Visit note: drone rental firm, survey and security work

The customer hires out aircraft by the week and wants a new industrial hexacopter drone, 1,500 mm between opposite motors, the class his pilots know. Hirers treat the machines roughly and rarely read the instructions. We would build about 100 a year. He will pay up to €15,000 each, without camera.

What he needs:

- It carries a 5 kg camera and takes off below 25 kg, the limit of his crews' permits.
- It flies 27 minutes on a charge with that camera, drawing 1,900 W on average. His chargers are for 44.4 V packs.
- Cameras are up to 240 mm tall. In flight, a lens 100 mm below the mount must see level all round. He films at long zoom, so rotor shake must not reach the picture.
- Between jobs it stands in a van, propellers on, on a floor space of 700 x 700 mm and under a shelf at 1,450 mm. One person makes it ready in five minutes without tools.
- It survives touching down at 1 m/s with the full payload, time after time.
- Hirers push batteries in carelessly. A pack that isn't fully home must never power the aircraft.
- It works from -10 to +50 °C, in 12 m/s of wind and in light rain.
- Arms get broken. His workshop wants to fit a replacement that has already been run and tested, without soldering.

How we make it and whom we buy from is open.

## Design

**What the note asks of the aircraft**

I budget 13.3 kg without payload. The pieces add up nearer 13.7 kg, which makes 18.7 kg at take-off. I size everything for 19.8 kg, to have 1.1 kg in hand.

Two load cases govern. In flight, one rotor pulls its full thrust at the end of its arm. On landing, 1 m/s has to be stopped by rubber feet, springy skids and legs that bend. If they yield 7 mm, the peak is v²/s = 1/0.007 = 143 m/s², about 15 g. That is 2.8 kN in all, or 1.4 kN on each of two legs.

**Six rotors on a 1,500 mm circle**

Neighbouring motors stand 750 mm apart. A 28 inch propeller, 711 mm, leaves 39 mm between discs, and large slow discs need the least power.

Direct drive avoids a gearbox. At 115 rpm per volt the motor gives 0.083 N m per ampere: 1.4 N m at 17 A, 2.5 N m at 30 A. I expect 7 kg of thrust at 2.3 N m and 3,700 rpm. Six give 42 kg, 2.1 times the mass I size for. Hovering needs 2.3 × 19.8/42 = 1.1 N m.

Propeller drag alone turns a large hexacopter slowly. I lean each rotor 3° about its arm, alternately left and right. In hover that adds 32 N × sin 3° × 0.75 m = 1.3 N m per rotor, about doubling the yaw torque. The closest discs are then about 34 mm apart.

I buy stator and magnet ring and make base, shaft and bell. The bell's underside can then be a fan that draws air past the speed controller and the coils. Two 6901 bearings carry the shaft, and a circlip puts the 70 N of thrust into the lower one.

**Folding the arms without play**

Arms folding down would hit the ground: the hinge is 430 mm up and the rotor 512 mm out. They fold upward by 97°, past centre, and lean on a stop. With the blades set lengthwise the aircraft is 1,285 mm tall and stands on its own skids, 569 × 588 mm.

A lever latch is quicker but wears loose in hirers' hands. I use a threaded sleeve that runs over the hinge until its mouth is tight on a cone. Full thrust puts 69 N × 0.512 m = 35 N m on the joint, and a hard landing, by estimate, 80 N m. If the 41 mm sleeve took that alone, it would see 38 MPa where its bore widens to 37.3 mm. The sleeve stays captive on the arm, and a greased O-ring drags on it against shaking loose. Thrust folds any arm whose sleeve was forgotten, so the start must wait for a contact under each sleeve that only a tight one closes. Dirt on it then keeps the aircraft down. Where these contacts sit, and how they stay clean, must still be worked out.

The arm is a bought carbon tube, 30 × 28 mm. At the socket's end it sees 69 N × 453 mm / 639 mm³ = 49 MPa from thrust, and some 110 MPa in that landing. Aluminium of the same size would carry that too, but weighs 109 g against 63 g. Sockets and forks are turned and milled from 7075. The leads run inside, over the hinge pin, with slack bows for the fold.

**Legs out of the picture, servos out of the landing**

Fixed legs would stand in the camera's view, so both swing outward by 60°. A servo holding the leg directly would take every landing in its gears. Instead it turns a crank that stops 8° past dead centre, with the link on a solid stop.

The foot stands 104 mm outside the pivot and the link pulls at 14 mm, so 1.4 kN becomes 10.5 kN in the link. Its eyes have 25 mm² of steel: 424 MPa. That calls for 42CrMo4, hardened and tempered to 30 HRC. Raising the leg takes little: 0.3 kg, all reckoned at the skid, needs at most about 0.5 N m at the servo, some 42° into the swing, against 1 N m rated. The rest is for wind and friction.

**A frame that carries the landing to the battery**

The battery is the heaviest piece, so the landing load should reach it directly. Two plates 32 mm apart hold the six forks, and four upright webs run from the side forks towards the battery tray's posts. Landing squeezes the upper plate, which is 2.5 mm thick; the lower is 2 mm.

Carbon laminate would be lighter. The price decides for laser-cut 7075 sheet, whose reamed holes locate the forks and which takes pressed-in nuts.

**A battery that must be either home or dead**

A 12-cell, 22 Ah pack holds 977 Wh. With ordinary lithium-polymer cells it would weigh 5.5 kg and cut the flight to 25 minutes. I take semi-solid cells of 270 Wh/kg, which cost more: 977/270 = 3.6 kg, or 4.3 kg with case and electronics. Whether they still give 150 A for seconds at -10 °C is to be tested.

The pack slides in from the tail on flared acetal rails, and a sprung pin latches it. A switch that senses the latch could be dirty or bypassed. I use the plug itself: its last contact is only 3 mm long, and without it the pack stays off. Foam round the plug pushes back with some 60 to 70 N when the pack is home, to slide an unlatched one off that contact. It is then squeezed by 3.9 mm; after those 3 mm only 0.9 mm is left, and its push is much weaker.

**The camera mount**

A keyed twist lock takes the camera one way round only, and a sprung catch secures it. Four gel mounts of 5 N/mm let 5 kg swing at √(20,000/5)/2π = 10 Hz, well below the rotors' 41 Hz in loaded hover. The mounts stand in metal stirrups, so a torn one can't drop the camera.

**Shells, pods and 100 aircraft a year**

Cowls and bowls for the motor pods come to 600 each a year, which suits injection moulding in glass-filled nylon. The hull's three shells are moulded too, in PC-ABS. Printing them would save the moulds but cost long machine hours on every set. Moulding asks for draft, even 2 mm walls and a lapped seam. Small shapes needed once or twice per aircraft are printed in nylon.

Foam seals lid and arm roots, the bell's brim covers the pod's mouth, the pods drain below, and the boards we make are varnished.

**Building and repairing**

Each arm is built, wired and run on the bench. Whole arms are set on the lower plate and plugged in, and the leg drives are screwed under the side forks. Then come the upper plate with electronics, the battery tray, shells, legs and payload mount, and last the lid, battery and propellers.

**Check against the note**

- Motor diagonal 1,500 mm: met.
- Payload 5 kg: thrust is 2.2 times the weight by estimate; to be tested.
- Below 25 kg: met at about 18.7 kg, though 0.4 kg over my own budget.
- 27 minutes at 1,900 W: not shown yet with 5 kg aboard. Ideal hover power is 1.03 kW; at 57% overall efficiency that is about 1.80 kW. Keeping 15% in the pack leaves 0.85 × 977/1,800 = 0.46 hours, or 27.7 minutes. Stiffer arms and deeper feet may add 0.2 kg: 1.80 × (18.9/18.7)^1.5 = 1.83 kW still gives 27 minutes. At a full 1,900 W, 27 minutes take 855 Wh and leave about 12% in the pack. Thinner air at +50 °C takes about 6% more power, which cuts the 27.7 minutes to 26 unless the reserve shrinks. The 57% is a guess, so the time must be flown, hot and cold, and the reserve settled before release.
- 44.4 V: met.
- Camera height 240 mm: met, 278 mm from mount to ground.
- Level view: met in level hover. The antennas stand on the legs' outer sides. On the inner sides they would come lowest when raised, about 30 mm below the mount's face, and enter the view once the aircraft tilts about 8° to their side, as it may in wind. Outside, their raised tips come within about 15 mm of the carbon arms, so the radio range must be tested. The skids' ends, 107 mm above the lens and 630 mm out, enter the view at about 10°, with deeper feet a little sooner; whether that is enough at 12 m/s must be worked out.
- Steady picture: to be tested.
- Van space: met, 569 × 588 × 1,285 mm.
- Five minutes, no tools: no tools needed; the time is to be tested. Six sleeves of eight turns each are the price of a tight joint.
- 1 m/s touchdown: missed by these sums, and to be tested. Caps and skids give only 2.5 mm before the tees between leg and skid touch the ground. The legs must bend for the rest, at 1.4 kN × sin 15° × 339 mm / 331 mm³ = 370 MPa, plus 20 MPa of compression. Where a hollow keeps a tee clear, the same load would put 0.7 kN × 235 mm / 341 mm³ = 482 MPa in the skid tube. The worst M3 screw of the leg base may see 4.5 kN, near its proof load of 4.9 kN. Deeper, softer feet must double the yield to 14 mm, tees clear: 1/0.014 = 71 m/s² halves these loads. Their shape and rubber must be worked out. The skid tubes, then bent at every landing, have walls of 3 mm and would see 482/2 = 241 MPa; walls of 1.5 mm would see 363 MPa.
- Battery not home: not shown yet. Whether the foam beats the plug's grip over the contact's whole 3 mm is to be tested over the temperature range; if it doesn't, the foam must be thicker.
- Temperature, wind, rain: to be tested.
- Replacement arm: met as a plugged, tested unit, but much must come off first: the battery and its latch plunger, the payload mount, the legs, the lid, both shells and the upper plate, and for a side arm its leg drive too.
- €15,000: not costed; parts, moulds and assembly must be priced before release. Sheet plates, bought tubes and bought motor parts serve it. The hull moulds weigh on it, since only 100 sets a year pay for them, and so do the battery's dearer cells.

One more weak spot: I estimate the arm's first bending frequency at 30 to 40 Hz, near the rotors' hovering speed. The propellers must be balanced, and this needs testing early. Without a camera the rotors hover at 41 × √(13.7/18.7) = 35 Hz, inside that range, so the arm tubes must be stiffer, by an amount to be worked out.

The model that follows lacks the sleeve contacts, the deeper feet and the stiffer arms. Its release waits for all three.

design.py (build123d, millimetres) builds the pieces and their assembly, and ends with product, the parts list, where each made piece names the folder of its shop programs. Its other words: bodies: what moves as one, the first standing still; joins: how the copies of a body hold; joints: a tree, each at 0 in the pose drawn; stops: copies that meet at the end of a range; loops: pins that close a linkage; cables: drawn only; order: each copy with the way it comes from, and how far; show: about six seconds of the product at work; bends: pressed aside as the other moves; yearly: how many are made in a year; spec: the ratings, loads, sizes and flows of such a product; drives: what moves each axis; tools: tool points with their payload; balances: it walks, flies, swims or balances; tolerances: datums, sizes and fits that matter, by piece. Part 1 of 3:

FILE: design.py
"""Industrial hexacopter: 1,500 mm motor diagonal, folding arms, retracting legs."""

import functools
import math
from bisect import bisect
from itertools import accumulate

from build123d import *


# Layout. Heights in the hull, arms and pods count from the plane of the arm axes; the nose is at -y.
ARM_Z = 430  # arm axes above the floor
ARMS = 6
ROTOR_R = 750
CANT = 3  # each rotor leans about its arm, to the side that helps its torque in yaw
HINGE_R = 238  # arm fold
FOLD = 97  # upward and past centre: the aircraft stays on its skids, and each arm leans on its stop

# Holes for screws
CLEAR_M3, CLEAR_M4 = 3.4, 4.5
CLINCH_HOLE, INSERT_HOLE = 4.2, 4
GROMMET, WIDE_GROMMET = (12, 8, 16), (20, 15, 25)  # hole, bore, flange; the wide one passes a ring lug or the payload's plug
CROSS_PIN = 3  # through the bonded ends of arm and leg tubes
LEAD_IN, KNOCK_OUT = 0.5, 4  # chamfer at a bore's mouth; hole in the shoulder behind a hinge pin
PRESS = 0.02  # holes for pressed m6 pins are reamed so much under size
DRAFT = 1

# Hull. Rows: height, nose, tail, half width, fullness, then tip and half width of the side and of the corner shoulders
HULL_WALL = 2
HULL_FILLET = 1.5  # in the corners where the shells' walls meet
SHOULDER_R, MOUTH_D = 206, 35
SEAT_Z, BELLY_Z = 45.5, -101
UPPER_ROWS = [(0, 183, 192, 121, 3.6, 232, 24.4, 218, 22.5), (11, 181, 190, 119, 3.7, 229, 23.7, 215, 21.8), (22, 177, 184, 114, 4.2, 216, 19, 207, 19), (26, 174, 177, 109, 5, 182, 18, 188, 18),
              (32, 171, 170, 103, 6, 132, 18, 0, 18), (39, 167, 164, 97, 7, 104, 18, 0, 18), (SEAT_Z, 164, 160, 94, 8, 0, 18, 0, 18)]
LOWER_ROWS = [(0, 183, 192, 121, 3.6, 232, 24.4, 218, 22.5), (-11, 181, 190, 120.5, 3.7, 229, 24, 215, 21.8), (-22, 179, 185, 120, 4.2, 216, 24, 206, 19), (-29, 178, 180, 119.5, 4.6, 205, 25, 188, 18),
              (-46, 176, 174, 118, 5.4, 194, 25.4, 0, 18), (-56, 175, 171, 110, 6, 136, 25, 0, 18), (-73, 173, 166, 100, 7, 104, 22, 0, 18), (-91, 170, 162, 93, 7.5, 0, 20, 0, 18),
              (-99, 167, 159, 90, 7.5, 0, 19, 0, 18), (BELLY_Z, 158, 150, 81, 7.5, 0, 18, 0, 18)]
HATCH = (158, 284, 36)  # opening under the lid: width, length, corner
SCOOP_X, SCOOP_Y, SCOOP_Z = 91, (-132, -52), -42  # hollow in each flank: its wall, ends and roof
VENTS, VENT_Y, VENT_PITCH = 5, -84, 11  # in the roof of each scoop
LEG_SLOT = (152, 216, 24, -22)  # from, to, width, roof
BAY = (142, 74)  # battery opening in the tail
LAP, LAP_T, LAP_PLAY = 4, 1.4, (0.3, 0.7)  # the upper shell's skirt over the lower one's rim: depth, thickness, play at its root and at its edge
MOUTH_SEAL, MOUTH_SEAL_X = (3, 6), -37  # foam tape round each fork's neck, squeezed 33% by the shells: thickness, width; from the hinge
FIN_Y, FIN_W = 190, 40  # the tail fin that carries the satellite antenna

# Lid. Rows: height, nose, tail, half width, fullness
GASKET_T, GASKET_W, GASKET_SQUEEZE = 2, 8, 0.6
LID_Z = SEAT_Z + GASKET_T - GASKET_SQUEEZE
LID_ROWS = [(0, 164, 160, 94, 8), (2.8, 163.8, 159.8, 93.8, 8), (4.6, 157, 153, 87, 8), (6.5, 140, 140, 72, 7), (8.3, 114, 120, 50, 6), (9, 84, 96, 28, 5)]
LID_SCREWS = [(way * x, y) for way in (-1, 1) for x, y in ((62, -138), (77, -10), (48, 138))]  # each on a sealing washer; none fits with the lid turned round
SEAL_WASHER = (3.2, 7, 0.5)

# Satellite antenna
PUCK_Y, PUCK_D, PUCK_FOOT_D, PUCK_H, PUCK_WALL, PUCK_FLOOR = 203, 68, 62, 24, 1.6, 3
PUCK_SCREWS = [(x, 180) for x in (-10, 10)]
PUCK_CABLE_Y, PUCK_CABLE_D, RECEIVER_Z, RECEIVER_PITCH = 180, 11, 11, 44  # the hole passes a 6-way JST GH plug

# Centre frame
PLATE_T, DECK_T, PLATE_GAP = 2, 2.5, 32  # the upper plate, the deck, is the one that a landing compresses
PLATE_Z, DECK_Z = PLATE_GAP / 2 + PLATE_T, PLATE_GAP / 2 + DECK_T  # outer faces
PLATE_X, PLATE_Y, LOBE_R, LOBE_W = 94, 153, 185, 36
POSTS = [(x, y) for x in (-72, 72) for y in (-60, 60)] + [(0, -141), (0, 141)]
POST_D, POST_TAP, STANDOFF_L = 7, 8, 25
SHEAR_WEB_AT, SHEAR_WEB_ANGLE, SHEAR_WEB_PITCH = (106, 55.5), 122, 39  # four webs lead the legs' load from the side forks to the battery's posts
SHEAR_WEB_L, SHEAR_WEB_T, SHEAR_WEB_HOLE, GUSSET = 87, 6, 24, 5
SERVO_GROMMET, BATTERY_GROMMETS, PAYLOAD_GROMMET = (76, 38), [(-17, -139), (17, -139)], (-42.5, -139)
GROMMETS = [(sx * SERVO_GROMMET[0], sy * SERVO_GROMMET[1]) for sx in (-1, 1) for sy in (-1, 1)]
WIDE_GROMMETS = [*BATTERY_GROMMETS, PAYLOAD_GROMMET]
LOWER_WINDOWS = [(0, 0, 84, 96), (0, -95, 84, 44), (0, 98, 84, 54)]  # x, y, width, length
UPPER_WINDOWS = [*((x, y, 44, 32) for x in (-60, 60) for y in (-28, 28)), *((0, way * y, *size) for way in (-1, 1) for y, size in ((71, (128, 42)), (116, (32, 24))))]  # every plug of the power board lies under one

# Arm fold, along the arm from the hinge pin
FLANGES, FLANGE_D, FLANGE_T, FORK_SCREW_Y, FORK_TAP = (-94, -58), 46, 8, 13.5, 7
BOSS_D, BOSS_PLAY, BOSS_H = 6, 0.04, (2.4, 4)  # bosses on the flats, above and below, locate the fork in the plates and the leg base on the fork
FORK_NECK_D, FORK_BORE, FORK_THROAT = 31, 26, 19  # an XT60 plug passes the throat and the socket's channel
THREAD_PITCH, THREAD_X, SEAT_X, SEAT_D = 1.5, 45, -28, 39
KNUCKLE_D, KNUCKLE_R, TONGUE_W, CHANNEL_W, SLOT_W, SLOT_R, SLOT_X, SLOT_FLARE = 36, 12, 18, 12, 20.2, 5.5, -21.5, (3, 0.8)
CHEEK_R, PIN_D, PIN_L, BUSH_D = 4.2, 6, 32, 8
TUBE_START, SOCKET_END, SOCKET_PIN_X, CONE = 16, 59, 32, 1.5
SLEEVE_D, SLEEVE_BORE, SLEEVE_TRAVEL = 41, 36.1, 51
COLLAR_D, COLLAR_L = 48, 20
NUT_SINK_D, NUT_SINK_ANGLE = 37.2, 30  # the collar's thread is countersunk past its root, so that it leaves no feather edge
DRAG_RING, DRAG_X, DRAG_GROOVE = (33.5, 1.5), 37.5, (33.7, 2)  # O-ring, squeezed 20% by the sleeve; its groove's diameter and width
RING_LEAD_D, RING_LEAD_ANGLE = 37.3, 15  # the sleeve's lead-in for the O-ring, to ISO 3601-2: it starts 0.6 wider than the seated ring
ARM_D, ARM_BORE, BOND = 30, 28, 0.2  # BOND: play of a glued tube, on the diameter

# Motor mount, from the rotor axis on the arm's axis
TUBE_END, SPIGOT_L, SPIGOT_BORE, MOUNT_PIN_X = -52, 40, 24, -74
ARM_L = ROTOR_R + TUBE_END - HINGE_R - TUBE_START
SLAB_X, SLAB_W, SLAB_Z = (-47, 42), 36, (1, 9)
MOTOR_PCD, MOTOR_SINK, SHAFT_ROOM, PILOT_D, PILOT_H = 36, (8.2, 4), 22, 28, 1.5
PAD_X, PAD_T, PAD_GAP = 22.5, 1, 0.8
LEAD_CLAMP_T, LEAD_CLAMP_H, LEAD_CLAMP_SLIT = 5, 11, 0.4
SUPPLY_LEAD, SIGNAL_LEAD = (2.5, -4.2, 3.4), (0, -9.3, 1.6)  # each lead in the clamp: y, z, diameter
ESC_SIZE, ESC_CORNER, BOARD_T = (62, 82), 9, 1.6
ESC_SCREWS = [(x, y) for x in (-26, 26) for y in (-13, 13)]
BOWL_SCREWS = [(-39, -13.5), (-39, 13.5), (36.5, 0)]

# Motor: 81 x 8 stator, 36 slots, 42 magnets
STATOR_D, STATOR_BORE, STATOR_Z, STACK, SLOTS, POLES = 81, 56, 17, 8, 36, 42
RING_D, RING_Z, AIR_GAP = 86, (15, 27), 0.4
BASE_D, BASE_HUB_D, BASE_TOP, SPOKE_W = 59, 29, 29.5, 9
BEARING_6901 = (12, 24, 6)
BEARING_Z = (9.3, 22.3)
SHAFT_END, SHAFT_BORE, SHAFT_COLLAR_D, SPIGOT_D = 5.5, 7, 15.5, 10
SKIRT_D, SKIRT_Z, BRIM_D, BRIM_Z, HUB_D, PROP_Z = 88, 23.5, 98, (32, 33.6), 30, 48
VANES, VANE_GAP, VANE_Z, FAN_EYE = 12, 12, 29, 52  # the bell's underside is a centrifugal fan, which blows out under the brim

# Propeller: 28 x 9.2 inch. Rows: radius, chord, leading edge ahead of the axis, its height, blade angle, thickness
PROP_HUB_T, PROP_PCD, PROP_CAP_T = 7, 23, 3
BLADE_ROWS = [(10, 20, 10, 3.5, 0, 5.5), (28, 23, 11.5, 5, 8, 5.5), (50, 36, 15, 7, 19, 5), (76, 54, 20, 8.5, 22, 4.6), (105, 64, 23, 9, 19.5, 4.2), (150, 61, 22, 8.5, 14, 3.7), (210, 52, 19, 8.5, 10, 3),
              (270, 42, 15, 9, 8, 2.4), (315, 33, 11, 9.5, 6.7, 1.9), (343, 24, 7, 9.8, 6.2, 1.5), (355.5, 12, 1, 9.6, 6, 1)]

# Pod. Rows: height, radius, tip and half width of the neck
POD_WALL, POD_MOUTH_D, NECK_X = 1.6, 89, -94
NECK_L, NECK_RISE, NECK_LIP = 24, 7, 1.2  # the cone in which the neck runs out on the tube
NECK_LAND = 7  # where the neck closes round the tube
COWL_ROWS = [(0, 52, 130, 16.3), (8, 51.7, 129, 15.8), (16, 50.4, 124, 12), (20, 48.8, 76, 9), (22.5, 46.8, 49, 9)]
BOWL_ROWS = [(0, 52, 130, 16.3), (-8, 51.7, 129, 15.8), (-16, 49.5, 124, 12), (-21, 45, 78, 9), (-27, 37, 44, 8), (-28, 27, 28, 6)]
COWL_SCREWS = [(-54, -20), (-54, 20), (47.4, 0)]
LENS_D, LENS_T = 26, 2  # navigation lamp
INLETS, INLET_R, INLET_SIZE = 12, 25, (14, 6)  # cooling air comes in round the lamp, and water drains

# Legs
LEG_PIVOT, LEG_LEAN, LEG_SWING = (168, -28), 15, (-0.3, 60)
LEG_D, LEG_BORE, LEG_TUBE_L, LEG_PLAY = 22, 20, 361, 0.1  # the tube ends two diameters deep in the tee, above its waist
SKID_D, SKID_BORE, SKID_L, CAP_D, CAP_BORE, CAP_L, CAP_END = 16, 10, 580, 24, 15.2, 38, 4  # the loaded aircraft stands on the caps, with the tees clear
LEG_L = (ARM_Z + LEG_PIVOT[1] - CAP_D / 2) / math.cos(math.radians(LEG_LEAN))
TEE_L, TEE_D, TEE_H, TEE_TOP_D, TEE_PIN_Z = 80, 19, 62, 25.4, 44
ANTENNA_X, ANTENNA_Z, ANTENNA_D, ANTENNA_L, CLIP_H = 273, 112, 17, 92, 14  # it stands outside the leg, out of the picture when the leg is raised

# Leg drive: with the leg down the crank is past its dead centre and the link lies on a stop, so that no landing load reaches the servo
# Sized for 1.4 kN on each foot, a touchdown at 1 m/s with full payload, which puts 10.5 kN in the link.
LEVER, LEVER_ANGLE, CRANK, LINK, LINK_SLOPE, LINK_T, EYE_R, EYE_BORE, PAST_CENTRE = 15, 45, 7.6, 56, 8, 5, 6.5, 8.05, 8
LEG_PIN_D, LEVER_PIN_L, LEG_BUSH = 8, 18, (10, 7.5, 15)  # the bush's outside, length and flange
HOLDER_W, HOLDER_R, HOLDER_L, HOLDER_BORE, LEG_SCREW_Z, HOLDER_SLOT, COAX_Z = 19, 7.5, 25, 12, -50, 5.4, -20.3
BASE_W, BASE_SLOT, BASE_X, BASE_Z, DEEP_END, BASE_SEAT, CHEEK_END, LINK_WAY = 36, 21.2, (-95, -30, 17), (-21, -8, 10), -34, 2, 8.5, 9.8
CRANK_D, CRANK_L, CRANK_PIN_L, CRANK_PLAY, CRANK_SWEEP = 24, 13.5, 7.4, 0.08, 176
SPLINE_D, SPLINE_ROOT, SPLINE_TEETH = 5.9, 5.4, 25
SERVO_SCREWS, SERVO_EARS, EAR_T = [(x, y) for x in (-34, 14) for y in (-5, 5)], 8, 2.5  # the 48 x 10 pattern of standard servos

# Battery bay
TRAY_Z, TRAY_SIZE, TRAY_POST_D, TRAY_POST_TAP = -93, (160, 306, 40), 8, 9
TRAY_POST_L = -TRAY_Z - PLATE_Z
TRAY_POSTS = [(x, y) for x in (-74.5, 74.5) for y in (-98, 98)]
BELLY_SCREWS = [(x, y) for x in (-56, 56) for y in (-122, 122)]
PACK_W, PACK_FOOT_W, PACK_Y, PACK_H, PACK_LIFT, RUNNER = 138, 132, (-133, 158), 68.5, 3, (62, 69, 6)  # holds twelve 10.4 x 130 x 125 cells in two stacks, and 37 mm of electronics
RAIL_X, RAIL_L, RAIL_H, RAIL_PLAY, RAIL_SCREW_X, RAIL_PITCH = (66.4, 79), 176, 10, 0.3, 74.5, 64
RAIL_FLARE = (20, 3, 2)  # at each end: length, sideways, upward
SOCKET_Y, SOCKET_PITCH, SOCKET_SIZE, SOCKET_NOSE, CONTACT_Z = -146.5, 30, (56, 14.8, 36), (38, 12), 22
BUFFER_T, BUFFER_H = 10, 26  # foam of 60 kPa at 25% round the socket's nose, squeezed 31 to 39%: some 70 N hold the pack against the latch pin
INTERLOCK_L = 3  # the socket's shortest pin: it stays in a latched pack from -10 to 50 C, and the buffer pushes an unlatched pack off it
LATCH_AT, LATCH_BLOCK, LATCH_PITCH, LATCH_THREAD, LATCH_PIN, LATCH_TRAVEL = (-15, 120), (36, 20, 15.5), 26, (12, 1.5, 20), 6, 6

# Payload mount
HANGERS = [(x, y) for x in (-55, 55) for y in (-67, 67)]
HANGER_W, HANGER_SPAN, HANGER_H, HANGER_L, HANGER_PITCH, HANGER_BEND = 20, 52, 62, 84, 72, 2
HANGER_Z = TRAY_Z - PLATE_T - HANGER_H
DAMPER, DAMPER_TAP, DAMPER_WASHER = (15, 15), 4, (4.3, 9, 0.8)
CARRIER_T, CARRIER_BAR, CARRIER_SPINE = 3, (132, 24), 56
CARRIER_Z = HANGER_Z + PLATE_T + DAMPER[1]
COUPLING_D, COUPLING_BORE, COUPLING_H, COUPLING_PCD, LUG_D, LUG_T = 48, 32, 12, 40, 56, 3  # twist lock
LUGS, STOP_ANGLE, STOP_PIN_L = [(30, 16), (150, 16), (270, 22)], 290, 10  # angle and width: the wide lug lets the payload on one way only
CATCH_AT, CATCH_THREAD, CATCH_PIN, CATCH_TRAVEL, PORT_AT = (0, 30), (8, 0.75, 5), 4, 5, (0, -56)

# Electrics
POWER_SIZE, POWER_LIFT = (120, 130), 6
POWER_SCREWS = [(x, y) for x in (-54, 54) for y in (-48, 48)]
FLIGHT_SIZE, FLIGHT_PITCH, FLIGHT_LIFT = (64, 64), 45, 10
FLIGHT_WEIGHT, FLIGHT_SPACER = (56, 3), 4  # side and thickness of the steel plate under the flight controller
FLIGHT_SCREWS = [(x * FLIGHT_PITCH / 2, y * FLIGHT_PITCH / 2) for x in (-1, 1) for y in (-1, 1)]
RADIO_Y, RADIO_SIZE, RADIO_PITCH, RADIO_SEAT = 114, (60, 38, 14), 48, 11.5
# Where leads meet the boards: x and y on the board, and the way that the plug faces if it lies flat
BATTERY_TERMINALS = [(x, -57) for x in (-21.7, -8.5, 8.5, 21.7)]  # two for plus, two for minus
PAYLOAD_PLUG, SERVO_PLUGS = (-49, -21, 180), [(54, 36, 0), (-54, -36, 180)]
ARM_PLUGS = [(44, -21, 0), (38, 49, 90), (-38, 49, 90), (-44, 21, 180), (-38, -49, 270), (38, -49, 270)]
SIGNAL_PLUGS = [(56, -36, 0), (55, 61, 90), (-55, 61, 90), (-56, 36, 180), (-55, -61, 270), (55, -61, 270)]
RADIO_PLUGS, LINK_PLUG = [(-42, -28), (42, 28)], (0, 57)
FLIGHT_LINK_PLUG, SATELLITE_PLUG, PACK_PLUG = (0, 28, 90), (28, 0, 0), (-13.5, -28, 270)
ESC_SUPPLY_PLUG, ESC_PHASE_PLUG, ESC_SIGNAL_PLUG = (-19.5, 0, 180), (4, -32, 180), (-26.5, 23)

LOW = (Align.CENTER, Align.CENTER, Align.MIN)
HIGH = (Align.CENTER, Align.CENTER, Align.MAX)


def polar(r, angle, across=0):
    a = math.radians(angle)
    return r * math.cos(a) - across * math.sin(a), r * math.sin(a) + across * math.cos(a)


def circle_of(diameter, count, start=0):
    return [polar(diameter / 2, start + 360 * k / count) for k in range(count)]


# Places worked out from the sizes
ARM_ANGLES = [360 // ARMS * k for k in range(ARMS)]
FORK_SCREWS = [(x, y) for x in FLANGES for y in (-FORK_SCREW_Y, FORK_SCREW_Y)]
MOTOR_SCREWS, PROP_SCREWS = circle_of(MOTOR_PCD, 4, 45), circle_of(PROP_PCD, 4, 45)
LEVER_PIN = polar(LEVER, -90 - LEVER_ANGLE)  # in the holder
LEVER_AT = polar(LEVER, -90 - LEVER_ANGLE + LEG_LEAN)  # from the leg's pivot, leg down
CRANK_ANGLE = 180 - LINK_SLOPE - PAST_CENTRE
LINK_ANGLE = LINK_SLOPE + math.degrees(math.asin(CRANK * math.sin(math.radians(PAST_CENTRE)) / LINK))
CRANK_PIN_AT = tuple(a + b for a, b in zip(LEVER_AT, polar(LINK, 180 - LINK_ANGLE)))
CRANK_AT = tuple(a - b for a, b in zip(CRANK_PIN_AT, polar(CRANK, CRANK_ANGLE)))
BASE_SCREWS = [(HINGE_R + x - LEG_PIVOT[0], y) for x, y in FORK_SCREWS]
BASE_BOSSES = [HINGE_R + x - LEG_PIVOT[0] for x in FLANGES]
SHEAR_WEBS = [Pos(sx * SHEAR_WEB_AT[0], sy * SHEAR_WEB_AT[1]) * Rot(0, 0, sx * sy * SHEAR_WEB_ANGLE) for sx in (-1, 1) for sy in (-1, 1)]
SHEAR_WEB_SCREWS = [(k * SHEAR_WEB_PITCH, 0) for k in (-1, 0, 1)]
HANGER_SCREWS = [(x, y + way * HANGER_PITCH / 2) for x, y in HANGERS for way in (-1, 1)]
RAIL_SCREWS = [(way * RAIL_SCREW_X, k * RAIL_PITCH) for way in (1, -1) for k in (-1, 0, 1)]
LATCH_SCREWS = [(LATCH_AT[0] + way * LATCH_PITCH / 2, LATCH_AT[1]) for way in (-1, 1)]
SOCKET_SCREWS = [(way * SOCKET_PITCH / 2, SOCKET_Y) for way in (-1, 1)]
RADIO_SCREWS = [(way * RADIO_PITCH / 2, y) for y in (-RADIO_Y, RADIO_Y) for way in (-1, 1)]
CLIP_DROP = (ARM_Z + LEG_PIVOT[1] - ANTENNA_Z + CLIP_H / 2) / math.cos(math.radians(LEG_LEAN))  # along the leg
CLIP_REACH = ANTENNA_X - LEG_PIVOT[0] - CLIP_DROP * math.sin(math.radians(LEG_LEAN))


# Sculpted skins


def loop(points, stretches):
    """The closed cubic spline that these control points guide, in so many edges."""
    ring, span = [*points, *points[:3]], len(points) // stretches
    return Wire([Edge.make_bspline(ring[k:k + span + 3], range(span + 7), 3) for k in range(0, len(points), span)])


def mix(shares, *rings):
    return [tuple(sum(s * v for s, v in zip(shares, values)) for values in zip(*points)) for points in zip(*rings)]


def refined(ring):
    """Twice the control points on the same curve, so that an offset stays even round the bends."""
    return [p for pair in zip(mix((1 / 8, 3 / 4, 1 / 8), ring[-1:] + ring, ring, ring[1:] + ring), mix((1 / 2, 1 / 2), ring, ring[1:] + ring)) for p in pair]


def flowing(rings, stretches, wall=0.0, count=24):
    """A loft that rises or sinks from z = 0, guided by rings of control points; with a wall, the room inside it, which runs past z = 0."""
    top, spans = rings[-1][0][2], len(rings) - 1
    way = math.copysign(1, top)
    if wall:
        rings = [refined(ring) for ring in rings]
    net = [mix((2, -1), *rings[:2]), *rings, mix((-1, 2), *rings[-2:])]

    def level(v):
        t = v - (i := min(int(v), spans - 1))
        return mix(((1 - t) ** 3 / 6, (3 * t**3 - 6 * t * t + 4) / 6, (-3 * t**3 + 3 * t * t + 3 * t + 1) / 6, t**3 / 6), *net[i:i + 4])

    def section(v, z=None):
        points = level(v)
        if not wall:
            return loop(points, stretches)
        rises = [Vector(r).normalized() for r in mix((1, -1), level(v + 0.01), points)]
        runs = mix((1, -1), points[1:] + points[:1], points[-1:] + points)
        points = [Vector(p) + rise.cross(Vector(run)).normalized() * (way * wall) for p, rise, run in zip(points, rises, runs)]
        return loop(points if z is None else [p + rise * ((z - p.Z) / rise.Z) for p, rise in zip(points, rises)], stretches)

    fine = [level(k / 8) for k in range(8 * spans + 1)]
    run = [0, *accumulate(sum(map(math.dist, a, b)) for a, b in zip(fine, fine[1:]))]
    steps = [((i := bisect(run, s := run[-1] * k / count) - 1) + (s - run[i]) / (run[i + 1] - run[i])) / 8 for k in range(1, count)]  # even steps: a loft through uneven ones bulges
    last = section(spans).bounding_box()
    solid = Solid.make_loft([section(0, -way * wall), *map(section, steps), section(spans, last.max.Z if way > 0 else last.min.Z)])
    return solid.split(Plane((0, 0, top - way * wall), z_dir=(0, 0, way)), Keep.BOTTOM) if wall else solid


def star(z, nose, tail, side, full, side_tip=0, side_half=18, corner_tip=0, corner_half=18):
    """A ring round the hull: a full oval, from which six shoulders grow as far as their tips."""

    def quarter(end):
        def reach(angle, across):
            low, high = 0, 300
            for _ in range(30):
                x, y = polar(middle := (low + high) / 2, angle, across)
                low, high = (middle, high) if abs(x / side) ** full + abs(y / end) ** full < 1 else (low, middle)
            return low

        def flank(angle, tip, half, way):
            stations = ((1, 0.7 * half), (0.68, half), (0.36, 1.14 * half), (0.08, 1.14 * half + side / 9))
            return [polar((root := reach(angle, way * across)) + share * max(tip - root, 0), angle, way * across) for share, across in stations]

        waist = polar(reach(angle := math.degrees(math.atan(0.42 * end / side)), 0), angle)
        return [*flank(0, side_tip, side_half, 1), waist, *flank(60, corner_tip, corner_half, -1)[::-1], *flank(60, corner_tip, corner_half, 1), (side / 5, end)]

    half = [(x, -y) for x, y in quarter(nose)[::-1]] + quarter(tail)
    return [(x, y, z) for x, y in half + [(-x, y) for x, y in half[::-1]]]


def seam_band(*levels):
    """A loft on the outline of the hull's seam. levels: height, and how far it stands out."""
    ring = refined(star(*UPPER_ROWS[0]))
    outward = [Vector(run).cross(Vector(0, 0, 1)).normalized() for run in mix((1, -1), ring[1:] + ring[:1], ring[-1:] + ring)]
    return Solid.make_loft([loop([Vector(p) + way * out + Vector(0, 0, z) for p, way in zip(ring, outward)], 14) for z, out in levels])


def oval(z, nose, tail, side, full, count=32):
    bulge = lambda v: math.copysign(abs(v) ** (2 / full), v)
    turns = [polar(1, 360 * (k + 0.5) / count) for k in range(count)]
    return [(side * bulge(c), (tail if s > 0 else nose) * bulge(s), z) for c, s in turns]


def teardrop(z, r, tip, half):
    """A ring round the pod, drawn out into the neck on the tube."""
    points = [polar(1.047 * r, angle) for angle in (15, 45, 75, 105)] + [polar(1.047 * r + 0.04 * (tip - r), 135)]
    points += [(-r - share * (tip - r), wide * half) for share, wide in ((0.22, 1.3), (0.62, 1.03), (1, 0.8))]
    return [(x, y, z) for x, y in points + [(x, -y) for x, y in points[::-1]]]


def peg(at, z0, z1, d, draft=DRAFT):
    """A drafted round, d across at z1 and wider at z0."""
    root = d / 2 + abs(z1 - z0) * math.tan(math.radians(draft))
    return Solid.make_cone(root, d / 2, abs(z1 - z0), Plane((*at, z0), z_dir=(0, 0, z1 - z0)))


def pad(at, z0, z1, size, corner, draft=DRAFT, turn=0):
    """A drafted block with round corners, of that size at z1 and wider at z0."""
    more = abs(z1 - z0) * math.tan(math.radians(draft))
    with BuildPart(mode=Mode.PRIVATE) as block:
        for z, grow in ((z0, more), (z1, 0)):
            with BuildSketch(Plane.XY.offset(z)), Locations(at):
                RectangleRounded(size[0] + 2 * grow, size[1] + 2 * grow, corner + grow, rotation=turn)
        loft(ruled=True)
    return block.part


def shoulder_ends(way, inset=0):
    """Six drafted faces, square to the arms, that end the shoulders."""
    with BuildPart(mode=Mode.PRIVATE) as ends:
        with BuildSketch(Plane.XY.offset(-way * (LAP + 1))):
            RegularPolygon(SHOULDER_R - inset, ARMS, major_radius=False, rotation=30)
        extrude(amount=120 * way, taper=3)
    return ends.part


def mouths():
    """Where the forks leave the shoulders."""
    return [Solid.make_cone(MOUTH_D / 2, MOUTH_D / 2 - 0.3, 12, Plane((*polar(SHOULDER_R - 6, a), 0), z_dir=(*polar(1, a), 0))) for a in ARM_ANGLES]


def shell(skin, room, inside, outside, notches=()):
    """A moulding: its skin less its room, with bosses and ribs inside, less its windows, wells and notches."""
    with BuildPart() as moulding:
        add(skin)
        add(room.cut(*inside), mode=Mode.SUBTRACT)
        add([*outside, *notches], mode=Mode.SUBTRACT)
    return moulding.part


@functools.cache
def upper_shell_forms():
    rings, under = [star(*row) for row in UPPER_ROWS], SEAT_Z - HULL_WALL
    fin = lambda inset: pad((0, FIN_Y - 20), 4 - inset, SEAT_Z - inset, (FIN_W - 2 * inset, 40 - 2 * inset), 14 - inset, 2)
    edge = LAP_PLAY[1] + LAP_T
    skirt = seam_band((-LAP, edge), (LAP / 2, edge - 1.3), (2 * LAP, -edge))  # runs out into the skin
    rebate = seam_band((-1.25 * LAP, LAP_PLAY[1] + 0.1), (-LAP / 2, sum(LAP_PLAY) / 2), (0, LAP_PLAY[0]))  # leads the lower shell's rim in
    skin = ((flowing(rings, 14) + skirt) & shoulder_ends(1)) + fin(0)
    room = (flowing(rings, 14, HULL_WALL) & shoulder_ends(1, HULL_WALL)) + fin(HULL_WALL)
    room = fillet(room.faces().filter_by(Plane.XY).sort_by(Axis.Z)[-1].edges(), HULL_FILLET)  # under the lid's seat
    with BuildPart() as hatch:
        with BuildSketch(Plane.XY.offset(SEAT_Z)) as opening:
            RectangleRounded(*HATCH)
            for x, y in POSTS + LID_SCREWS:  # ears
                with Locations((x + math.copysign(8, x), y) if x else (x, y + math.copysign(8, y))):
                    SlotCenterToCenter(16, 14, rotation=0 if x else 90, mode=Mode.SUBTRACT)
        extrude(amount=-HULL_WALL, taper=DRAFT)
    bosses = [peg(at, under + 1, under - 5, 7.6) for at in LID_SCREWS]
    holes = [peg(at, SEAT_Z, under, CLEAR_M3) for at in POSTS + PUCK_SCREWS] + [peg((0, PUCK_CABLE_Y), SEAT_Z, under, PUCK_CABLE_D)]
    holes += [Solid.make_cylinder(INSERT_HOLE / 2, 7, Plane((*at, under - 5))) for at in LID_SCREWS]
    return skin, room, bosses, [hatch.part, *holes], [rebate, *mouths()]


def make_upper_shell():
    return shell(*upper_shell_forms())


def scoops(grow=0):
    middle, length = sum(SCOOP_Y) / 2, SCOOP_Y[1] - SCOOP_Y[0]
    hollows = [pad((way * (SCOOP_X + 33), middle), BELLY_Z - 5, SCOOP_Z + grow, (60 + 2 * grow, length + 2 * grow), 12 + grow, 3) for way in (-1, 1)]
    return [fillet(hollow.edges().group_by(Axis.Z)[-1], HULL_FILLET + grow) for hollow in hollows]


def battery_bay():
    """The tail's opening, which a slide forms."""
    with BuildPart() as bay:
        with BuildSketch(Plane.XZ.offset(-120)), Locations((0, TRAY_Z + BAY[1] / 2 - 0.5)):
            RectangleRounded(*BAY, 2)
        extrude(amount=-110, taper=-0.6)
    return bay.part


@functools.cache
def lower_shell_forms():
    rings, floor = [star(*row) for row in LOWER_ROWS], BELLY_Z + HULL_WALL
    skin = (flowing(rings, 14) & shoulder_ends(-1)).cut(*scoops())
    tub, backs = flowing(rings, 14, HULL_WALL) & shoulder_ends(-1, HULL_WALL), scoops(HULL_WALL)
    room = tub.cut(*backs)
    room = fillet(new_edges(tub, *backs, combined=room), HULL_FILLET)  # where the scoops meet the flanks
    seat = TRAY_Z - PLATE_T
    bosses = [peg(at, floor - 1, seat, 11) for at in BELLY_SCREWS]
    wells = [peg(at, BELLY_Z, seat - HULL_WALL, 7) + peg(at, seat - HULL_WALL, seat, CLEAR_M3) for at in BELLY_SCREWS]
    windows = [pad(at, BELLY_Z, floor, (HANGER_W + 3, HANGER_L + 3), 2) for at in HANGERS]
    windows += [pad(LATCH_AT, BELLY_Z, floor, (LATCH_BLOCK[0] + 3, LATCH_BLOCK[1] + 3), 3), peg(PAYLOAD_GROMMET, BELLY_Z, floor, WIDE_GROMMET[1] + 1)]
    windows += [pad((way * (LEG_SLOT[0] + LEG_SLOT[1]) / 2, 0), -60, LEG_SLOT[3], (LEG_SLOT[1] - LEG_SLOT[0], LEG_SLOT[2]), 6, 3) for way in (-1, 1)]
    windows += [pad((way * (SCOOP_X + 11), VENT_Y + (k - VENTS // 2) * VENT_PITCH), SCOOP_Z, SCOOP_Z + HULL_WALL, (9, 4), 1.5) for way in (-1, 1) for k in range(VENTS)]
    return skin, room, bosses, [*wells, *windows], [*mouths(), battery_bay()]


def make_lower_shell():
    return shell(*lower_shell_forms())


@functools.cache
def lid_forms():
    rings, seat = [oval(*row) for row in LID_ROWS], SEAT_Z - LID_Z
    skin, room = flowing(rings, 1), flowing(rings, 1, HULL_WALL)
    posts = [*((at, 5.2, 11) for at in LID_SCREWS), ((0, 0), LID_ROWS[-1][0] - 1, 3.4)]  # the last is the sprue's stub
    bosses = [peg(at, top, seat, d) for at, top, d in posts]
    wells = [peg(at, 12, seat + HULL_WALL, 7.4) + peg(at, seat + HULL_WALL, seat, CLEAR_M3) for at in LID_SCREWS]
    return skin.fuse(*[peg(at, 1, seat, d) for at, _, d in posts]), room, bosses, wells


def make_lid():
    return shell(*lid_forms())


def make_lid_gasket():
    _, nose, tail, side, full = LID_ROWS[0]
    edge = lambda inset: loop(oval(0, nose - inset, tail - inset, side - inset, full), 4)
    with BuildPart() as gasket:
        extrude(Face(edge(0.5), [edge(0.5 + GASKET_W)]), GASKET_T, dir=(0, 0, 1))
    return gasket.part


def pod_half(rows):
    """Skin, room and tube notch of a pod's half; the neck runs out on the tube in a cone."""
    rings = [teardrop(*row) for row in rows]
    tip, root, root_x, wall = ARM_D + 2 * NECK_LIP, ARM_D + 2 * (NECK_LIP + NECK_RISE), NECK_X + NECK_L, POD_WALL * math.hypot(1, NECK_RISE / NECK_L)
    nose = turned([(NECK_X, 0), (80, 0), (80, 180), (root_x, 180), (root_x, root), (NECK_X, tip)])
    throat = turned([(NECK_X, 0), (80, 0), (80, 180), (root_x + 60, 180), (root_x, root - 2 * wall), (NECK_X, tip - 2 * wall)])  # keeps the wall even under the cone
    lean = math.copysign(math.tan(math.radians(2 * DRAFT)), rows[-1][0])
    room = (flowing(rings, 4, POD_WALL) & throat).split(Plane((NECK_X + NECK_LAND, 0, 0), z_dir=(1, 0, -lean)), Keep.TOP)
    notch = Solid.make_cylinder(ARM_D / 2 + 0.15, NECK_LAND + 10, Plane((NECK_X - 4, 0, 0), z_dir=(1, 0, 0)))
    return flowing(rings, 4) & nose, room, [notch]


@functools.cache
def pod_cowl_forms():
    (skin, room, notch), top = pod_half(COWL_ROWS), COWL_ROWS[-1][0]
    bosses = [peg(at, top, 0, 5) - peg(at, 0, 8.5, 1.7, 0.5) for at in COWL_SCREWS]
    return skin, room, bosses, [peg((0, 0), top + 1, RING_Z[0] - 2, POD_MOUTH_D - 1, 3)], notch


def make_pod_cowl():
    return shell(*pod_cowl_forms())


@functools.cache
def pod_bowl_forms():
    (skin, room, notch), bottom = pod_half(BOWL_ROWS), BOWL_ROWS[-1][0]
    floor, seat = bottom + POD_WALL, SLAB_Z[0]
    bosses = [peg(at, bottom, seat, 8.8) for at in BOWL_SCREWS] + [peg(at, bottom, 0, 7) for at in COWL_SCREWS]
    bosses += [peg((0, 0), floor - 1, floor + LENS_T, LENS_D + 2.6) - peg((0, 0), floor + LENS_T, floor, LENS_D + 0.2)]
    wells = [peg(at, bottom - 1, seat - 2, 6.2) + peg(at, seat - 2, seat, CLEAR_M3) for at in BOWL_SCREWS]
    wells += [peg(at, bottom - 1, -2, 4.6) + peg(at, -2, 0, 2.5) for at in COWL_SCREWS]
    windows = [peg((0, 0), bottom, floor, LENS_D - 5)] + [pad(polar(INLET_R, a), bottom, floor + 2, INLET_SIZE, 2.5, turn=a) for a in range(180 // INLETS, 360, 360 // INLETS)]
    return skin.fuse(*[peg(at, -1, seat, 8.8) for at in BOWL_SCREWS]), room, bosses, [*wells, *windows], notch


def make_pod_bowl():
    return shell(*pod_bowl_forms())


# Satellite antenna


def make_antenna_cup():
    lean = math.degrees(math.atan((PUCK_D - PUCK_FOOT_D) / 2 / PUCK_H))
    with BuildPart() as cup:
        Cone(PUCK_FOOT_D / 2, PUCK_D / 2, PUCK_H, align=LOW)
        with BuildSketch(Plane.XY.offset(PUCK_H)):
            Circle(PUCK_D / 2 - PUCK_WALL)
        extrude(amount=PUCK_FLOOR - PUCK_H, taper=lean, mode=Mode.SUBTRACT)
        feet, posts = [(x, y - PUCK_Y) for x, y in PUCK_SCREWS], [(way * RECEIVER_PITCH / 2, 0) for way in (-1, 1)]
        with Locations(feet):
            Cylinder(3.6, 9.5, align=LOW)
            Cylinder(1.15, 8.5, align=LOW, mode=Mode.SUBTRACT)
        with Locations(posts):
            Cylinder(2.8, RECEIVER_Z, align=LOW)
            with Locations((0, 0, RECEIVER_Z)):
                Hole(0.9, 9)
        with Locations((0, PUCK_CABLE_Y - PUCK_Y)):
            Cylinder(PUCK_CABLE_D / 2, PUCK_FLOOR, align=LOW, mode=Mode.SUBTRACT)
    return cup.part


def make_antenna_cap():
    with BuildPart() as cap:
        Cylinder(PUCK_D / 2, 2, align=LOW)
        fillet(cap.edges().sort_by(Axis.Z)[-1], 1.2)
        with BuildSketch():
            Circle(PUCK_D / 2 - PUCK_WALL - 0.45)
            Circle(PUCK_D / 2 - 2 * PUCK_WALL - 0.45, mode=Mode.SUBTRACT)
        extrude(amount=-2.5)
    return cap.part


# Centre frame


def centre_plate(thickness, windows, holes, notched=False):
    """A plate with a lobe for each fork and a gusset for each shear web. The fork's inner boss sits in a reamed hole, its outer one in a notch."""
    with BuildPart() as plate:
        with BuildSketch() as flat:
            with Locations(SHEAR_WEB_AT), Locations(Rot(0, 0, SHEAR_WEB_ANGLE)), Locations((0, -GUSSET)):
                Rectangle(100, 45, align=(Align.CENTER, Align.MIN))
            mirror(about=Plane.XZ)
            mirror(about=Plane.YZ)
            RectangleRounded(2 * PLATE_X, 2 * PLATE_Y, 50)
            with PolarLocations(LOBE_R, ARMS):
                Rectangle(LOBE_R - 60, LOBE_W, align=(Align.MAX, Align.CENTER))
            fillet(flat.vertices().filter_by(lambda v: abs(v.Y) < PLATE_X and abs(v.X) < LOBE_R - 1), 16)
            fillet(flat.vertices().filter_by(lambda v: math.hypot(v.X, v.Y) > LOBE_R), 4)
            for x, y, width, length in windows:
                with Locations((x, y)):
                    RectangleRounded(width, length, 7, mode=Mode.SUBTRACT)
            with PolarLocations(HINGE_R, ARMS):
                with Locations(FORK_SCREWS):
                    Circle(CLEAR_M3 / 2, mode=Mode.SUBTRACT)
                with Locations((FLANGES[0], 0)):
                    Circle(BOSS_D / 2, mode=Mode.SUBTRACT)
                if notched:
                    with Locations((FLANGES[1] + 4.5, 0)):
                        SlotCenterToCenter(10, BOSS_D + 0.2, mode=Mode.SUBTRACT)
            with Locations(SHEAR_WEBS), Locations(SHEAR_WEB_SCREWS):
                Circle(CLEAR_M3 / 2, mode=Mode.SUBTRACT)
            for d, places in holes:
                with Locations(places):
                    Circle(d / 2, mode=Mode.SUBTRACT)
        extrude(amount=thickness)
    return plate.part


def make_lower_plate():
    return centre_plate(PLATE_T, LOWER_WINDOWS, [(CLEAR_M3, POSTS), (CLINCH_HOLE, POWER_SCREWS), (CLEAR_M4, TRAY_POSTS), (GROMMET[0], GROMMETS), (WIDE_GROMMET[0], WIDE_GROMMETS)], notched=True)


def make_upper_plate():
    return centre_plate(DECK_T, UPPER_WINDOWS, [(CLEAR_M3, POSTS + FLIGHT_SCREWS), (CLINCH_HOLE, RADIO_SCREWS)])


def make_shear_web():
    with BuildPart() as web:
        with BuildSketch():
            RectangleRounded(SHEAR_WEB_L, PLATE_GAP, 1)
            with GridLocations(SHEAR_WEB_PITCH, 1, 2, 1):
                Circle(SHEAR_WEB_HOLE / 2, mode=Mode.SUBTRACT)
        extrude(amount=SHEAR_WEB_T)
        for way in (1, -1):
            with Locations(Plane((0, way * PLATE_GAP / 2, SHEAR_WEB_T / 2), (1, 0, 0), (0, way, 0))), Locations(SHEAR_WEB_SCREWS):
                Hole(1.5, POST_TAP)
    return web.part


def make_controller_weight():
    """With it the flight controller weighs 100 g, and swings at 20 Hz on its dampers."""
    side, thickness = FLIGHT_WEIGHT
    with BuildPart() as weight:
        with BuildSketch():
            RectangleRounded(side, side, 5)
            with Locations(FLIGHT_SCREWS):
                Circle(CLEAR_M3 / 2, mode=Mode.SUBTRACT)
        extrude(amount=thickness)
    return weight.part


def post(d, length, thread, depth):
    with BuildPart() as rod:
        Cylinder(d / 2, length, align=LOW)
        chamfer(rod.edges().filter_by(GeomType.CIRCLE), 0.3)
        with Locations(Plane.XY.offset(length), -Plane.XY):
            Hole(thread / 2, depth)
    return rod.part


def make_frame_post():
    return post(POST_D, PLATE_GAP, 3, POST_TAP)


def make_tray_post():
    return post(TRAY_POST_D, TRAY_POST_L, 4, TRAY_POST_TAP)


# Arm fold


def turned(outline, axis=Axis.X):
    """A round piece from its half section: (along the axis, diameter)."""
    with BuildPart(mode=Mode.PRIVATE) as round_piece:
        with BuildSketch(Plane.XY if axis == Axis.X else Plane.XZ):
            Polygon(*[(z, d / 2) if axis == Axis.X else (d / 2, z) for z, d in outline], align=None)
        revolve(axis=axis)
    return round_piece.part


FORK_START = FLANGES[0] - FLANGE_T / 2
FORK_OUTSIDE = [(FORK_START, FLANGE_D), (FORK_START + FLANGE_T, FLANGE_D), (FORK_START + FLANGE_T, FORK_NECK_D), (FLANGES[1] - FLANGE_T / 2, FORK_NECK_D), (FLANGES[1] - FLANGE_T / 2, FLANGE_D),
                (FLANGES[1] + FLANGE_T / 2, FLANGE_D), (FLANGES[1] + FLANGE_T / 2, FORK_NECK_D), (SEAT_X - 2, FORK_NECK_D), (SEAT_X - 2, SEAT_D), (SEAT_X, SEAT_D),
                (SEAT_X + CONE, KNUCKLE_D), (KNUCKLE_R - 0.5, KNUCKLE_D), (KNUCKLE_R, KNUCKLE_D - 1)]
FORK_INSIDE = [(KNUCKLE_R, FORK_THROAT), (SLOT_X - 5, FORK_THROAT), (SLOT_X - 9, FORK_BORE), (FORK_START + 1, FORK_BORE), (FORK_START, FORK_BORE + 2)]
FORK_BOSSES = {1: (FLANGES[:1], BOSS_H[0]), -1: (FLANGES, BOSS_H[1])}  # one above and two below, so that the fork fits one way up only
FOLD_FLAT = (SLOT_X, (KNUCKLE_R - SLOT_X * math.cos(math.radians(FOLD))) / math.sin(math.radians(FOLD)))  # where the folded arm's stop ends


def make_root_fork():
    with BuildPart() as fork:
        add(turned(FORK_OUTSIDE + FORK_INSIDE))
        for way, (bosses, height) in FORK_BOSSES.items():  # the flats that the plates sit on
            with Locations(Plane((0, 0, way * PLATE_GAP / 2), (1, 0, 0), (0, 0, way))):
                with Locations((FORK_START - 1, 0)):
                    Box(FLANGES[1] - FLANGES[0] + FLANGE_T + 2, FLANGE_D, FLANGE_D, align=(Align.MIN, Align.CENTER, Align.MIN), mode=Mode.SUBTRACT)
                with Locations(FORK_SCREWS):
                    Hole(1.5, FORK_TAP)
                with Locations([(x, 0) for x in bosses]):
                    Cylinder((BOSS_D - BOSS_PLAY) / 2, height, align=LOW)
            chamfer(fork.faces().filter_by(Plane.XY).group_by(Axis.Z)[-1 if way > 0 else 0].edges(), 0.3)
        with BuildSketch():
            with Locations((SLOT_X, 0)):
                RectangleRounded(50, SLOT_W, SLOT_R, align=(Align.MIN, Align.CENTER))
            flare = [(KNUCKLE_R - SLOT_FLARE[0], SLOT_W / 2), (KNUCKLE_R, SLOT_W / 2 + SLOT_FLARE[1])]
            Polygon(*[(x, -y) for x, y in flare], *flare[::-1], align=None)
        extrude(amount=KNUCKLE_D, both=True, mode=Mode.SUBTRACT)
        with BuildSketch(Plane.XZ) as relief:  # the cheeks are square below, to stop the spread arm, and round above, to a flat that stops the folded one
            Polygon((0, 0), (KNUCKLE_D, 0), (KNUCKLE_D, KNUCKLE_D), (SLOT_X, KNUCKLE_D), FOLD_FLAT, polar(KNUCKLE_R, FOLD), align=None)
            Circle(KNUCKLE_R, mode=Mode.SUBTRACT)
            fillet(relief.vertices().sort_by_distance(FOLD_FLAT)[0], CHEEK_R)
            Circle(KNOCK_OUT / 2)
        extrude(amount=KNUCKLE_D, both=True, mode=Mode.SUBTRACT)
        with Locations(Plane.XZ.reverse().offset(KNUCKLE_D / 2)):
            CounterSinkHole((PIN_D - PRESS) / 2, PIN_D / 2 + LEAD_IN, (KNUCKLE_D + PIN_L) / 2, 90)
    return fork.part


RELIEF_X, RELIEF_D = THREAD_X - 2 * THREAD_PITCH, 33.8  # the socket ends in an M36 x 1.5 thread
DRAG_SIDES = (DRAG_X - DRAG_GROOVE[1] / 2, DRAG_X + DRAG_GROOVE[1] / 2)
SOCKET_OUTSIDE = [(-KNUCKLE_R, KNUCKLE_D), (DRAG_SIDES[0], KNUCKLE_D), *((x, DRAG_GROOVE[0]) for x in DRAG_SIDES), (DRAG_SIDES[1], KNUCKLE_D),
                  (RELIEF_X, KNUCKLE_D), (RELIEF_X, RELIEF_D), (THREAD_X, RELIEF_D), (THREAD_X, KNUCKLE_D), (SOCKET_END - 1, KNUCKLE_D), (SOCKET_END, KNUCKLE_D - 2)]
SOCKET_INSIDE = [(SOCKET_END, ARM_D + BOND + 0.8), (SOCKET_END - 0.4, ARM_D + BOND), (TUBE_START, ARM_D + BOND), (TUBE_START, CHANNEL_W), (-KNUCKLE_R, CHANNEL_W)]


def make_arm_socket():
    with BuildPart() as socket:
        add(turned(SOCKET_OUTSIDE + SOCKET_INSIDE))
        with Locations((KNUCKLE_R, 0, 0)):
            Box(2 * KNUCKLE_R, 2 * KNUCKLE_D, 2 * KNUCKLE_D, align=(Align.MAX, Align.CENTER, Align.CENTER), mode=Mode.SUBTRACT)
        with BuildSketch(Plane.XZ.offset(CHANNEL_W / 2), Plane.XZ.offset(-TONGUE_W / 2)):  # two tongues, with the wires between them
            Circle(KNUCKLE_R)
            Rectangle(KNUCKLE_R, 2 * KNUCKLE_R, align=(Align.MIN, Align.CENTER))
            Circle(BUSH_D / 2, mode=Mode.SUBTRACT)
        extrude(amount=(TONGUE_W - CHANNEL_W) / 2)
        with BuildSketch(Plane.YZ):
            SlotOverall(2 * KNUCKLE_R, CHANNEL_W, rotation=90)
        extrude(amount=TUBE_START, mode=Mode.SUBTRACT)
        with Locations(Plane.XZ.offset(TONGUE_W / 2), Plane.XZ.reverse().offset(TONGUE_W / 2)):
            CounterSinkHole(BUSH_D / 2, BUSH_D / 2 + LEAD_IN, TONGUE_W, 90)
        with Locations((SOCKET_PIN_X, 0, 0)):
            Cylinder((CROSS_PIN - PRESS) / 2, 2 * KNUCKLE_D, rotation=(90, 0, 0), mode=Mode.SUBTRACT)
    return socket.part


COLLAR_X, NUT_X = SOCKET_END - COLLAR_L, THREAD_X + 2
SLEEVE_OUTSIDE = [(SEAT_X, SLEEVE_D - 0.6), (SEAT_X + 0.3, SLEEVE_D), (COLLAR_X - 1, SLEEVE_D), (COLLAR_X + 3, COLLAR_D), (SOCKET_END - 3, COLLAR_D), (SOCKET_END, COLLAR_D - 6)]
RING_LEAD_X, RING_LEAD_L = SEAT_X + (SEAT_D - RING_LEAD_D) / 2, (RING_LEAD_D - SLEEVE_BORE) / 2 / math.tan(math.radians(RING_LEAD_ANGLE))
NUT_END = SOCKET_END - (NUT_SINK_D - KNUCKLE_D) / 2 / math.tan(math.radians(NUT_SINK_ANGLE))
SLEEVE_INSIDE = [(SOCKET_END, NUT_SINK_D), (NUT_END, KNUCKLE_D), (NUT_X, KNUCKLE_D), (NUT_X, SLEEVE_BORE), (RING_LEAD_X + RING_LEAD_L, SLEEVE_BORE), (RING_LEAD_X, RING_LEAD_D), (SEAT_X, SEAT_D)]


def make_lock_sleeve():
    """Runs on the socket's thread over the knuckle, until its mouth is tight on the fork's cone. The collar is knurled.
    Behind the seat a shallow lead-in eases it over the drag ring, which is fitted with silicone grease."""
    with BuildPart() as sleeve:
        add(turned(SLEEVE_OUTSIDE + SLEEVE_INSIDE))
    return sleeve.part


# Motor mount and motor

MOUNT_OUTSIDE = [(TUBE_END - SPIGOT_L, ARM_BORE - BOND - 2), (TUBE_END - SPIGOT_L + 1, ARM_BORE - BOND), (TUBE_END, ARM_BORE - BOND), (TUBE_END, ARM_D), (SLAB_X[0], ARM_D)]
MOUNT_WINDOWS = [(-29.25, 0, 26.5, 18), (24, 0, 16, 18)]  # x, y, length, width; the first clears the pins of the supply plug
SLAB_OUTLINE = [(x, way * y) for way in (-1, 1) for x, y in [(SLAB_X[0], SLAB_W / 2), (ESC_SIZE[0] / 2, SLAB_W / 2), (SLAB_X[1], 5)][::-way]]
WIRE_NOTCH = (-56, 13, -1)  # from, width, roof

def make_motor_mount():
    with BuildPart() as mount:
        add(turned([*MOUNT_OUTSIDE, (SLAB_X[0], 0), (TUBE_END, 0), (TUBE_END, SPIGOT_BORE), (TUBE_END - SPIGOT_L, SPIGOT_BORE)]))
        with BuildSketch(Plane.XY.offset(SLAB_Z[0])):
            Polygon(*SLAB_OUTLINE, align=None)
            for x, y, length, width in MOUNT_WINDOWS:
                with Locations((x, y)):
                    RectangleRounded(length, width, 4, mode=Mode.SUBTRACT)
            Circle(SHAFT_ROOM / 2, mode=Mode.SUBTRACT)  # room for the shaft's end and its circlip
        extrude(amount=SLAB_Z[1] - SLAB_Z[0])
        with Locations((0, 0, SLAB_Z[0])):
            Box(2 * PAD_X, SLAB_W, PAD_GAP, align=LOW, mode=Mode.SUBTRACT)  # the thermal pad's bed
        with Locations((0, 0, SLAB_Z[1])):
            Cylinder(PILOT_D / 2, PILOT_H + 0.3, align=HIGH, mode=Mode.SUBTRACT)  # centres the motor
        with Locations(Plane((0, 0, SLAB_Z[0]), (1, 0, 0), (0, 0, -1))), Locations(MOTOR_SCREWS):
            CounterBoreHole(CLEAR_M4 / 2, MOTOR_SINK[0] / 2, MOTOR_SINK[1])
        with Locations(ESC_SCREWS + BOWL_SCREWS):
            Cylinder(1.5, 2 * SLAB_Z[1], mode=Mode.SUBTRACT)
        with BuildSketch(Plane.XY.offset(WIRE_NOTCH[2])), Locations((WIRE_NOTCH[0], 0)):
            RectangleRounded(20, WIRE_NOTCH[1], 4, align=(Align.MIN, Align.CENTER))
        extrude(amount=-ARM_D, mode=Mode.SUBTRACT)
        with Locations((MOUNT_PIN_X, 0, 0)):
            Cylinder((CROSS_PIN - PRESS) / 2, 2 * ARM_D, mode=Mode.SUBTRACT)
    return mount.part


BEARING_TOP = BEARING_Z[1] + BEARING_6901[2]
PILOT_Z = SLAB_Z[1] - PILOT_H
BASE_PILOT = [(PILOT_Z, PILOT_D - 0.9), (PILOT_Z + 0.4, PILOT_D - 0.1), (SLAB_Z[1], PILOT_D - 0.1)]
BASE_OUTSIDE = [(SLAB_Z[1], BASE_D), (STATOR_Z, BASE_D), (STATOR_Z, STATOR_BORE - 0.06), (STATOR_Z + STACK - 0.5, STATOR_BORE - 0.06), (STATOR_Z + STACK, STATOR_BORE - 1), (STATOR_Z + STACK, BASE_HUB_D), (BASE_TOP, BASE_HUB_D)]
BASE_INSIDE = [(BASE_TOP, 21.5), (BEARING_TOP, 21.5), (BEARING_TOP, BEARING_6901[1] + 0.02), (PILOT_Z + 0.3, BEARING_6901[1] + 0.02), (PILOT_Z, BEARING_6901[1] + 0.6)]
MOTOR_TAP = 8


def base_window():
    """One of the four air windows between the spokes."""
    with BuildSketch() as window:
        Circle(STATOR_BORE / 2 - 2)
        Circle(BASE_HUB_D / 2 + 0.5, mode=Mode.SUBTRACT)
        with Locations((SPOKE_W / math.sqrt(2), 0)):
            Rectangle(STATOR_BORE, STATOR_BORE, rotation=-45, align=(Align.MIN, Align.MIN), mode=Mode.INTERSECT)
        fillet(window.vertices(), 3.3)
    return window.sketch


def make_motor_base():
    window = base_window()
    with BuildPart() as base:
        add(turned(BASE_PILOT + BASE_OUTSIDE + BASE_INSIDE, Axis.Z))
        with BuildSketch(), PolarLocations(0, 4):
            add(window)
        extrude(amount=BASE_TOP, mode=Mode.SUBTRACT)
        with Locations(Plane((0, 0, SLAB_Z[1]), (1, 0, 0), (0, 0, -1))), Locations(MOTOR_SCREWS):
            Hole(2, MOTOR_TAP)
    return base.part


SPACER_D, SPACER_BORE, SPACER_L = 23.9, 21.5, BEARING_Z[1] - BEARING_Z[0] - BEARING_6901[2]


def make_bearing_spacer():
    with BuildPart() as spacer:
        Cylinder(SPACER_D / 2, SPACER_L, align=LOW)
        Hole(SPACER_BORE / 2)
    return spacer.part


# Thrust goes from the circlip straight into the lower bearing; the wave washer, 1.6 high when free, lies under the collar and only preloads.
WAVE_H, CLIP_T, CLIP_SLOT = 0.8, 1, 1.1
CLIP_Z, SHOULDER_Z = BEARING_Z[0] - CLIP_T, BEARING_TOP + WAVE_H
CAP_Z = PROP_Z + PROP_HUB_T
STUD_D, STUD_Z = 6, (CAP_Z + 1.5, CAP_Z + PROP_CAP_T + 6.5)
SHAFT_OUTSIDE = [(SHAFT_END, 11), (SHAFT_END + 0.5, 12), (CLIP_Z, 12), (CLIP_Z, 11.5), (CLIP_Z + CLIP_SLOT, 11.5), (CLIP_Z + CLIP_SLOT, 12), (SHOULDER_Z, 12), (SHOULDER_Z, SHAFT_COLLAR_D), (BRIM_Z[0], SHAFT_COLLAR_D),
                 (BRIM_Z[0], SPIGOT_D + 0.03), (PROP_Z - 2, SPIGOT_D + 0.03), (PROP_Z - 1, SPIGOT_D - 0.06), (CAP_Z - 1.5, SPIGOT_D - 0.06), (CAP_Z - 1, SPIGOT_D - 1), (CAP_Z - 1, 4.6), (STUD_Z[0], 4.6),
                 (STUD_Z[0], STUD_D), (STUD_Z[1] - 0.7, STUD_D), (STUD_Z[1], STUD_D - 1.4)]


def make_motor_shaft():
    with BuildPart() as shaft:
        add(turned([*SHAFT_OUTSIDE, (STUD_Z[1], 0), (BEARING_TOP, 0), (BEARING_TOP - 2.1, SHAFT_BORE), (SHAFT_END, SHAFT_BORE)], Axis.Z))
    return shaft.part


BELL_OUTSIDE = [(SKIRT_Z, SKIRT_D), (BRIM_Z[0], SKIRT_D), (BRIM_Z[0], BRIM_D), (BRIM_Z[1] - 0.4, BRIM_D), (BRIM_Z[1], BRIM_D - 0.8), (BRIM_Z[1], HUB_D + 3), (BRIM_Z[1] + 1.5, HUB_D), (PROP_Z - 0.5, HUB_D), (PROP_Z, HUB_D - 1)]
BELL_INSIDE = [(PROP_Z, SPIGOT_D), (BRIM_Z[0] + 0.5, SPIGOT_D), (BRIM_Z[0], SPIGOT_D + 1), (BRIM_Z[0], FAN_EYE), (VANE_Z, FAN_EYE), (VANE_Z, RING_D - 1.6),
               (RING_Z[1], RING_D - 1.6), (RING_Z[1], RING_D + 0.06), (SKIRT_Z + 0.3, RING_D + 0.06), (SKIRT_Z, RING_D + 0.66)]
PROP_TAP = 8


def make_motor_bell():
    """Its radial vanes draw about 2 litres of air a second in hover: through the bowl, past the speed controller, and between the coils."""
    with BuildPart() as bell:
        add(turned(BELL_OUTSIDE + BELL_INSIDE, Axis.Z))
        with BuildSketch(Plane.XY.offset(BRIM_Z[0])), PolarLocations(0, VANES):
            Rectangle(BRIM_D / 2, VANE_GAP, align=(Align.MIN, Align.CENTER))
        extrude(amount=SKIRT_Z - BRIM_Z[0], mode=Mode.SUBTRACT)
        with Locations((0, 0, PROP_Z)), Locations(PROP_SCREWS):
            Hole(1.5, PROP_TAP)
    return bell.part


def make_hub_cap():
    with BuildPart() as cap:
        Cylinder(HUB_D / 2, PROP_CAP_T, align=LOW)
        with Locations((0, 0, PROP_CAP_T)):
            Hole(3.2)
            with Locations(PROP_SCREWS):
                Hole(CLEAR_M3 / 2)
    return cap.part


def make_lamp_lens():
    with BuildPart() as lens:
        Cylinder(LENS_D / 2, LENS_T, align=LOW)
    return lens.part


def make_thermal_pad():
    """It sticks to the speed controller and comes off with it."""
    x, y, length, width = MOUNT_WINDOWS[0]
    with BuildPart() as soft_pad:
        with BuildSketch():
            RectangleRounded(2 * PAD_X - 2, SLAB_W, 2)
            with Locations((x, y)):
                RectangleRounded(length, width, 4, mode=Mode.SUBTRACT)
        extrude(amount=PAD_T)
    return soft_pad.part


def make_lead_clamp():
    """A slit rubber block: it is slipped over the arm's leads and glued into the mount's notch, which closes the slits."""
    _, width, roof = WIRE_NOTCH
    with BuildPart() as clamp:
        with BuildSketch():
            with Locations((0, roof)):
                RectangleRounded(width + 2 * LEAD_CLAMP_SLIT, LEAD_CLAMP_H, 1.5, align=(Align.CENTER, Align.MAX))
            for (y, z, d), slit in ((SUPPLY_LEAD, Align.MIN), ((-SUPPLY_LEAD[0], *SUPPLY_LEAD[1:]), Align.MIN), (SIGNAL_LEAD, Align.MAX)):
                with Locations((y, z)):
                    Circle(d / 2, mode=Mode.SUBTRACT)
                    Rectangle(LEAD_CLAMP_SLIT, LEAD_CLAMP_H, align=(Align.CENTER, slit), mode=Mode.SUBTRACT)
        extrude(amount=LEAD_CLAMP_T)
    return clamp.part


# Legs

CHEEK, LINK_SIDE = BASE_SLOT / 2, HOLDER_SLOT / 2
WEB_T, LEDGE, POCKET_X, POCKET_R, SERVO_TAP, BOSS_SINK = 2, 3, -20, 6.5, 7, 3
STOP_Z = CRANK_PIN_AT[1] + EYE_R
POCKET_FLARE = [(CHEEK_END - 2, CHEEK), (CHEEK_END, CHEEK + LEAD_IN), (BASE_X[2], CHEEK + LEAD_IN)]
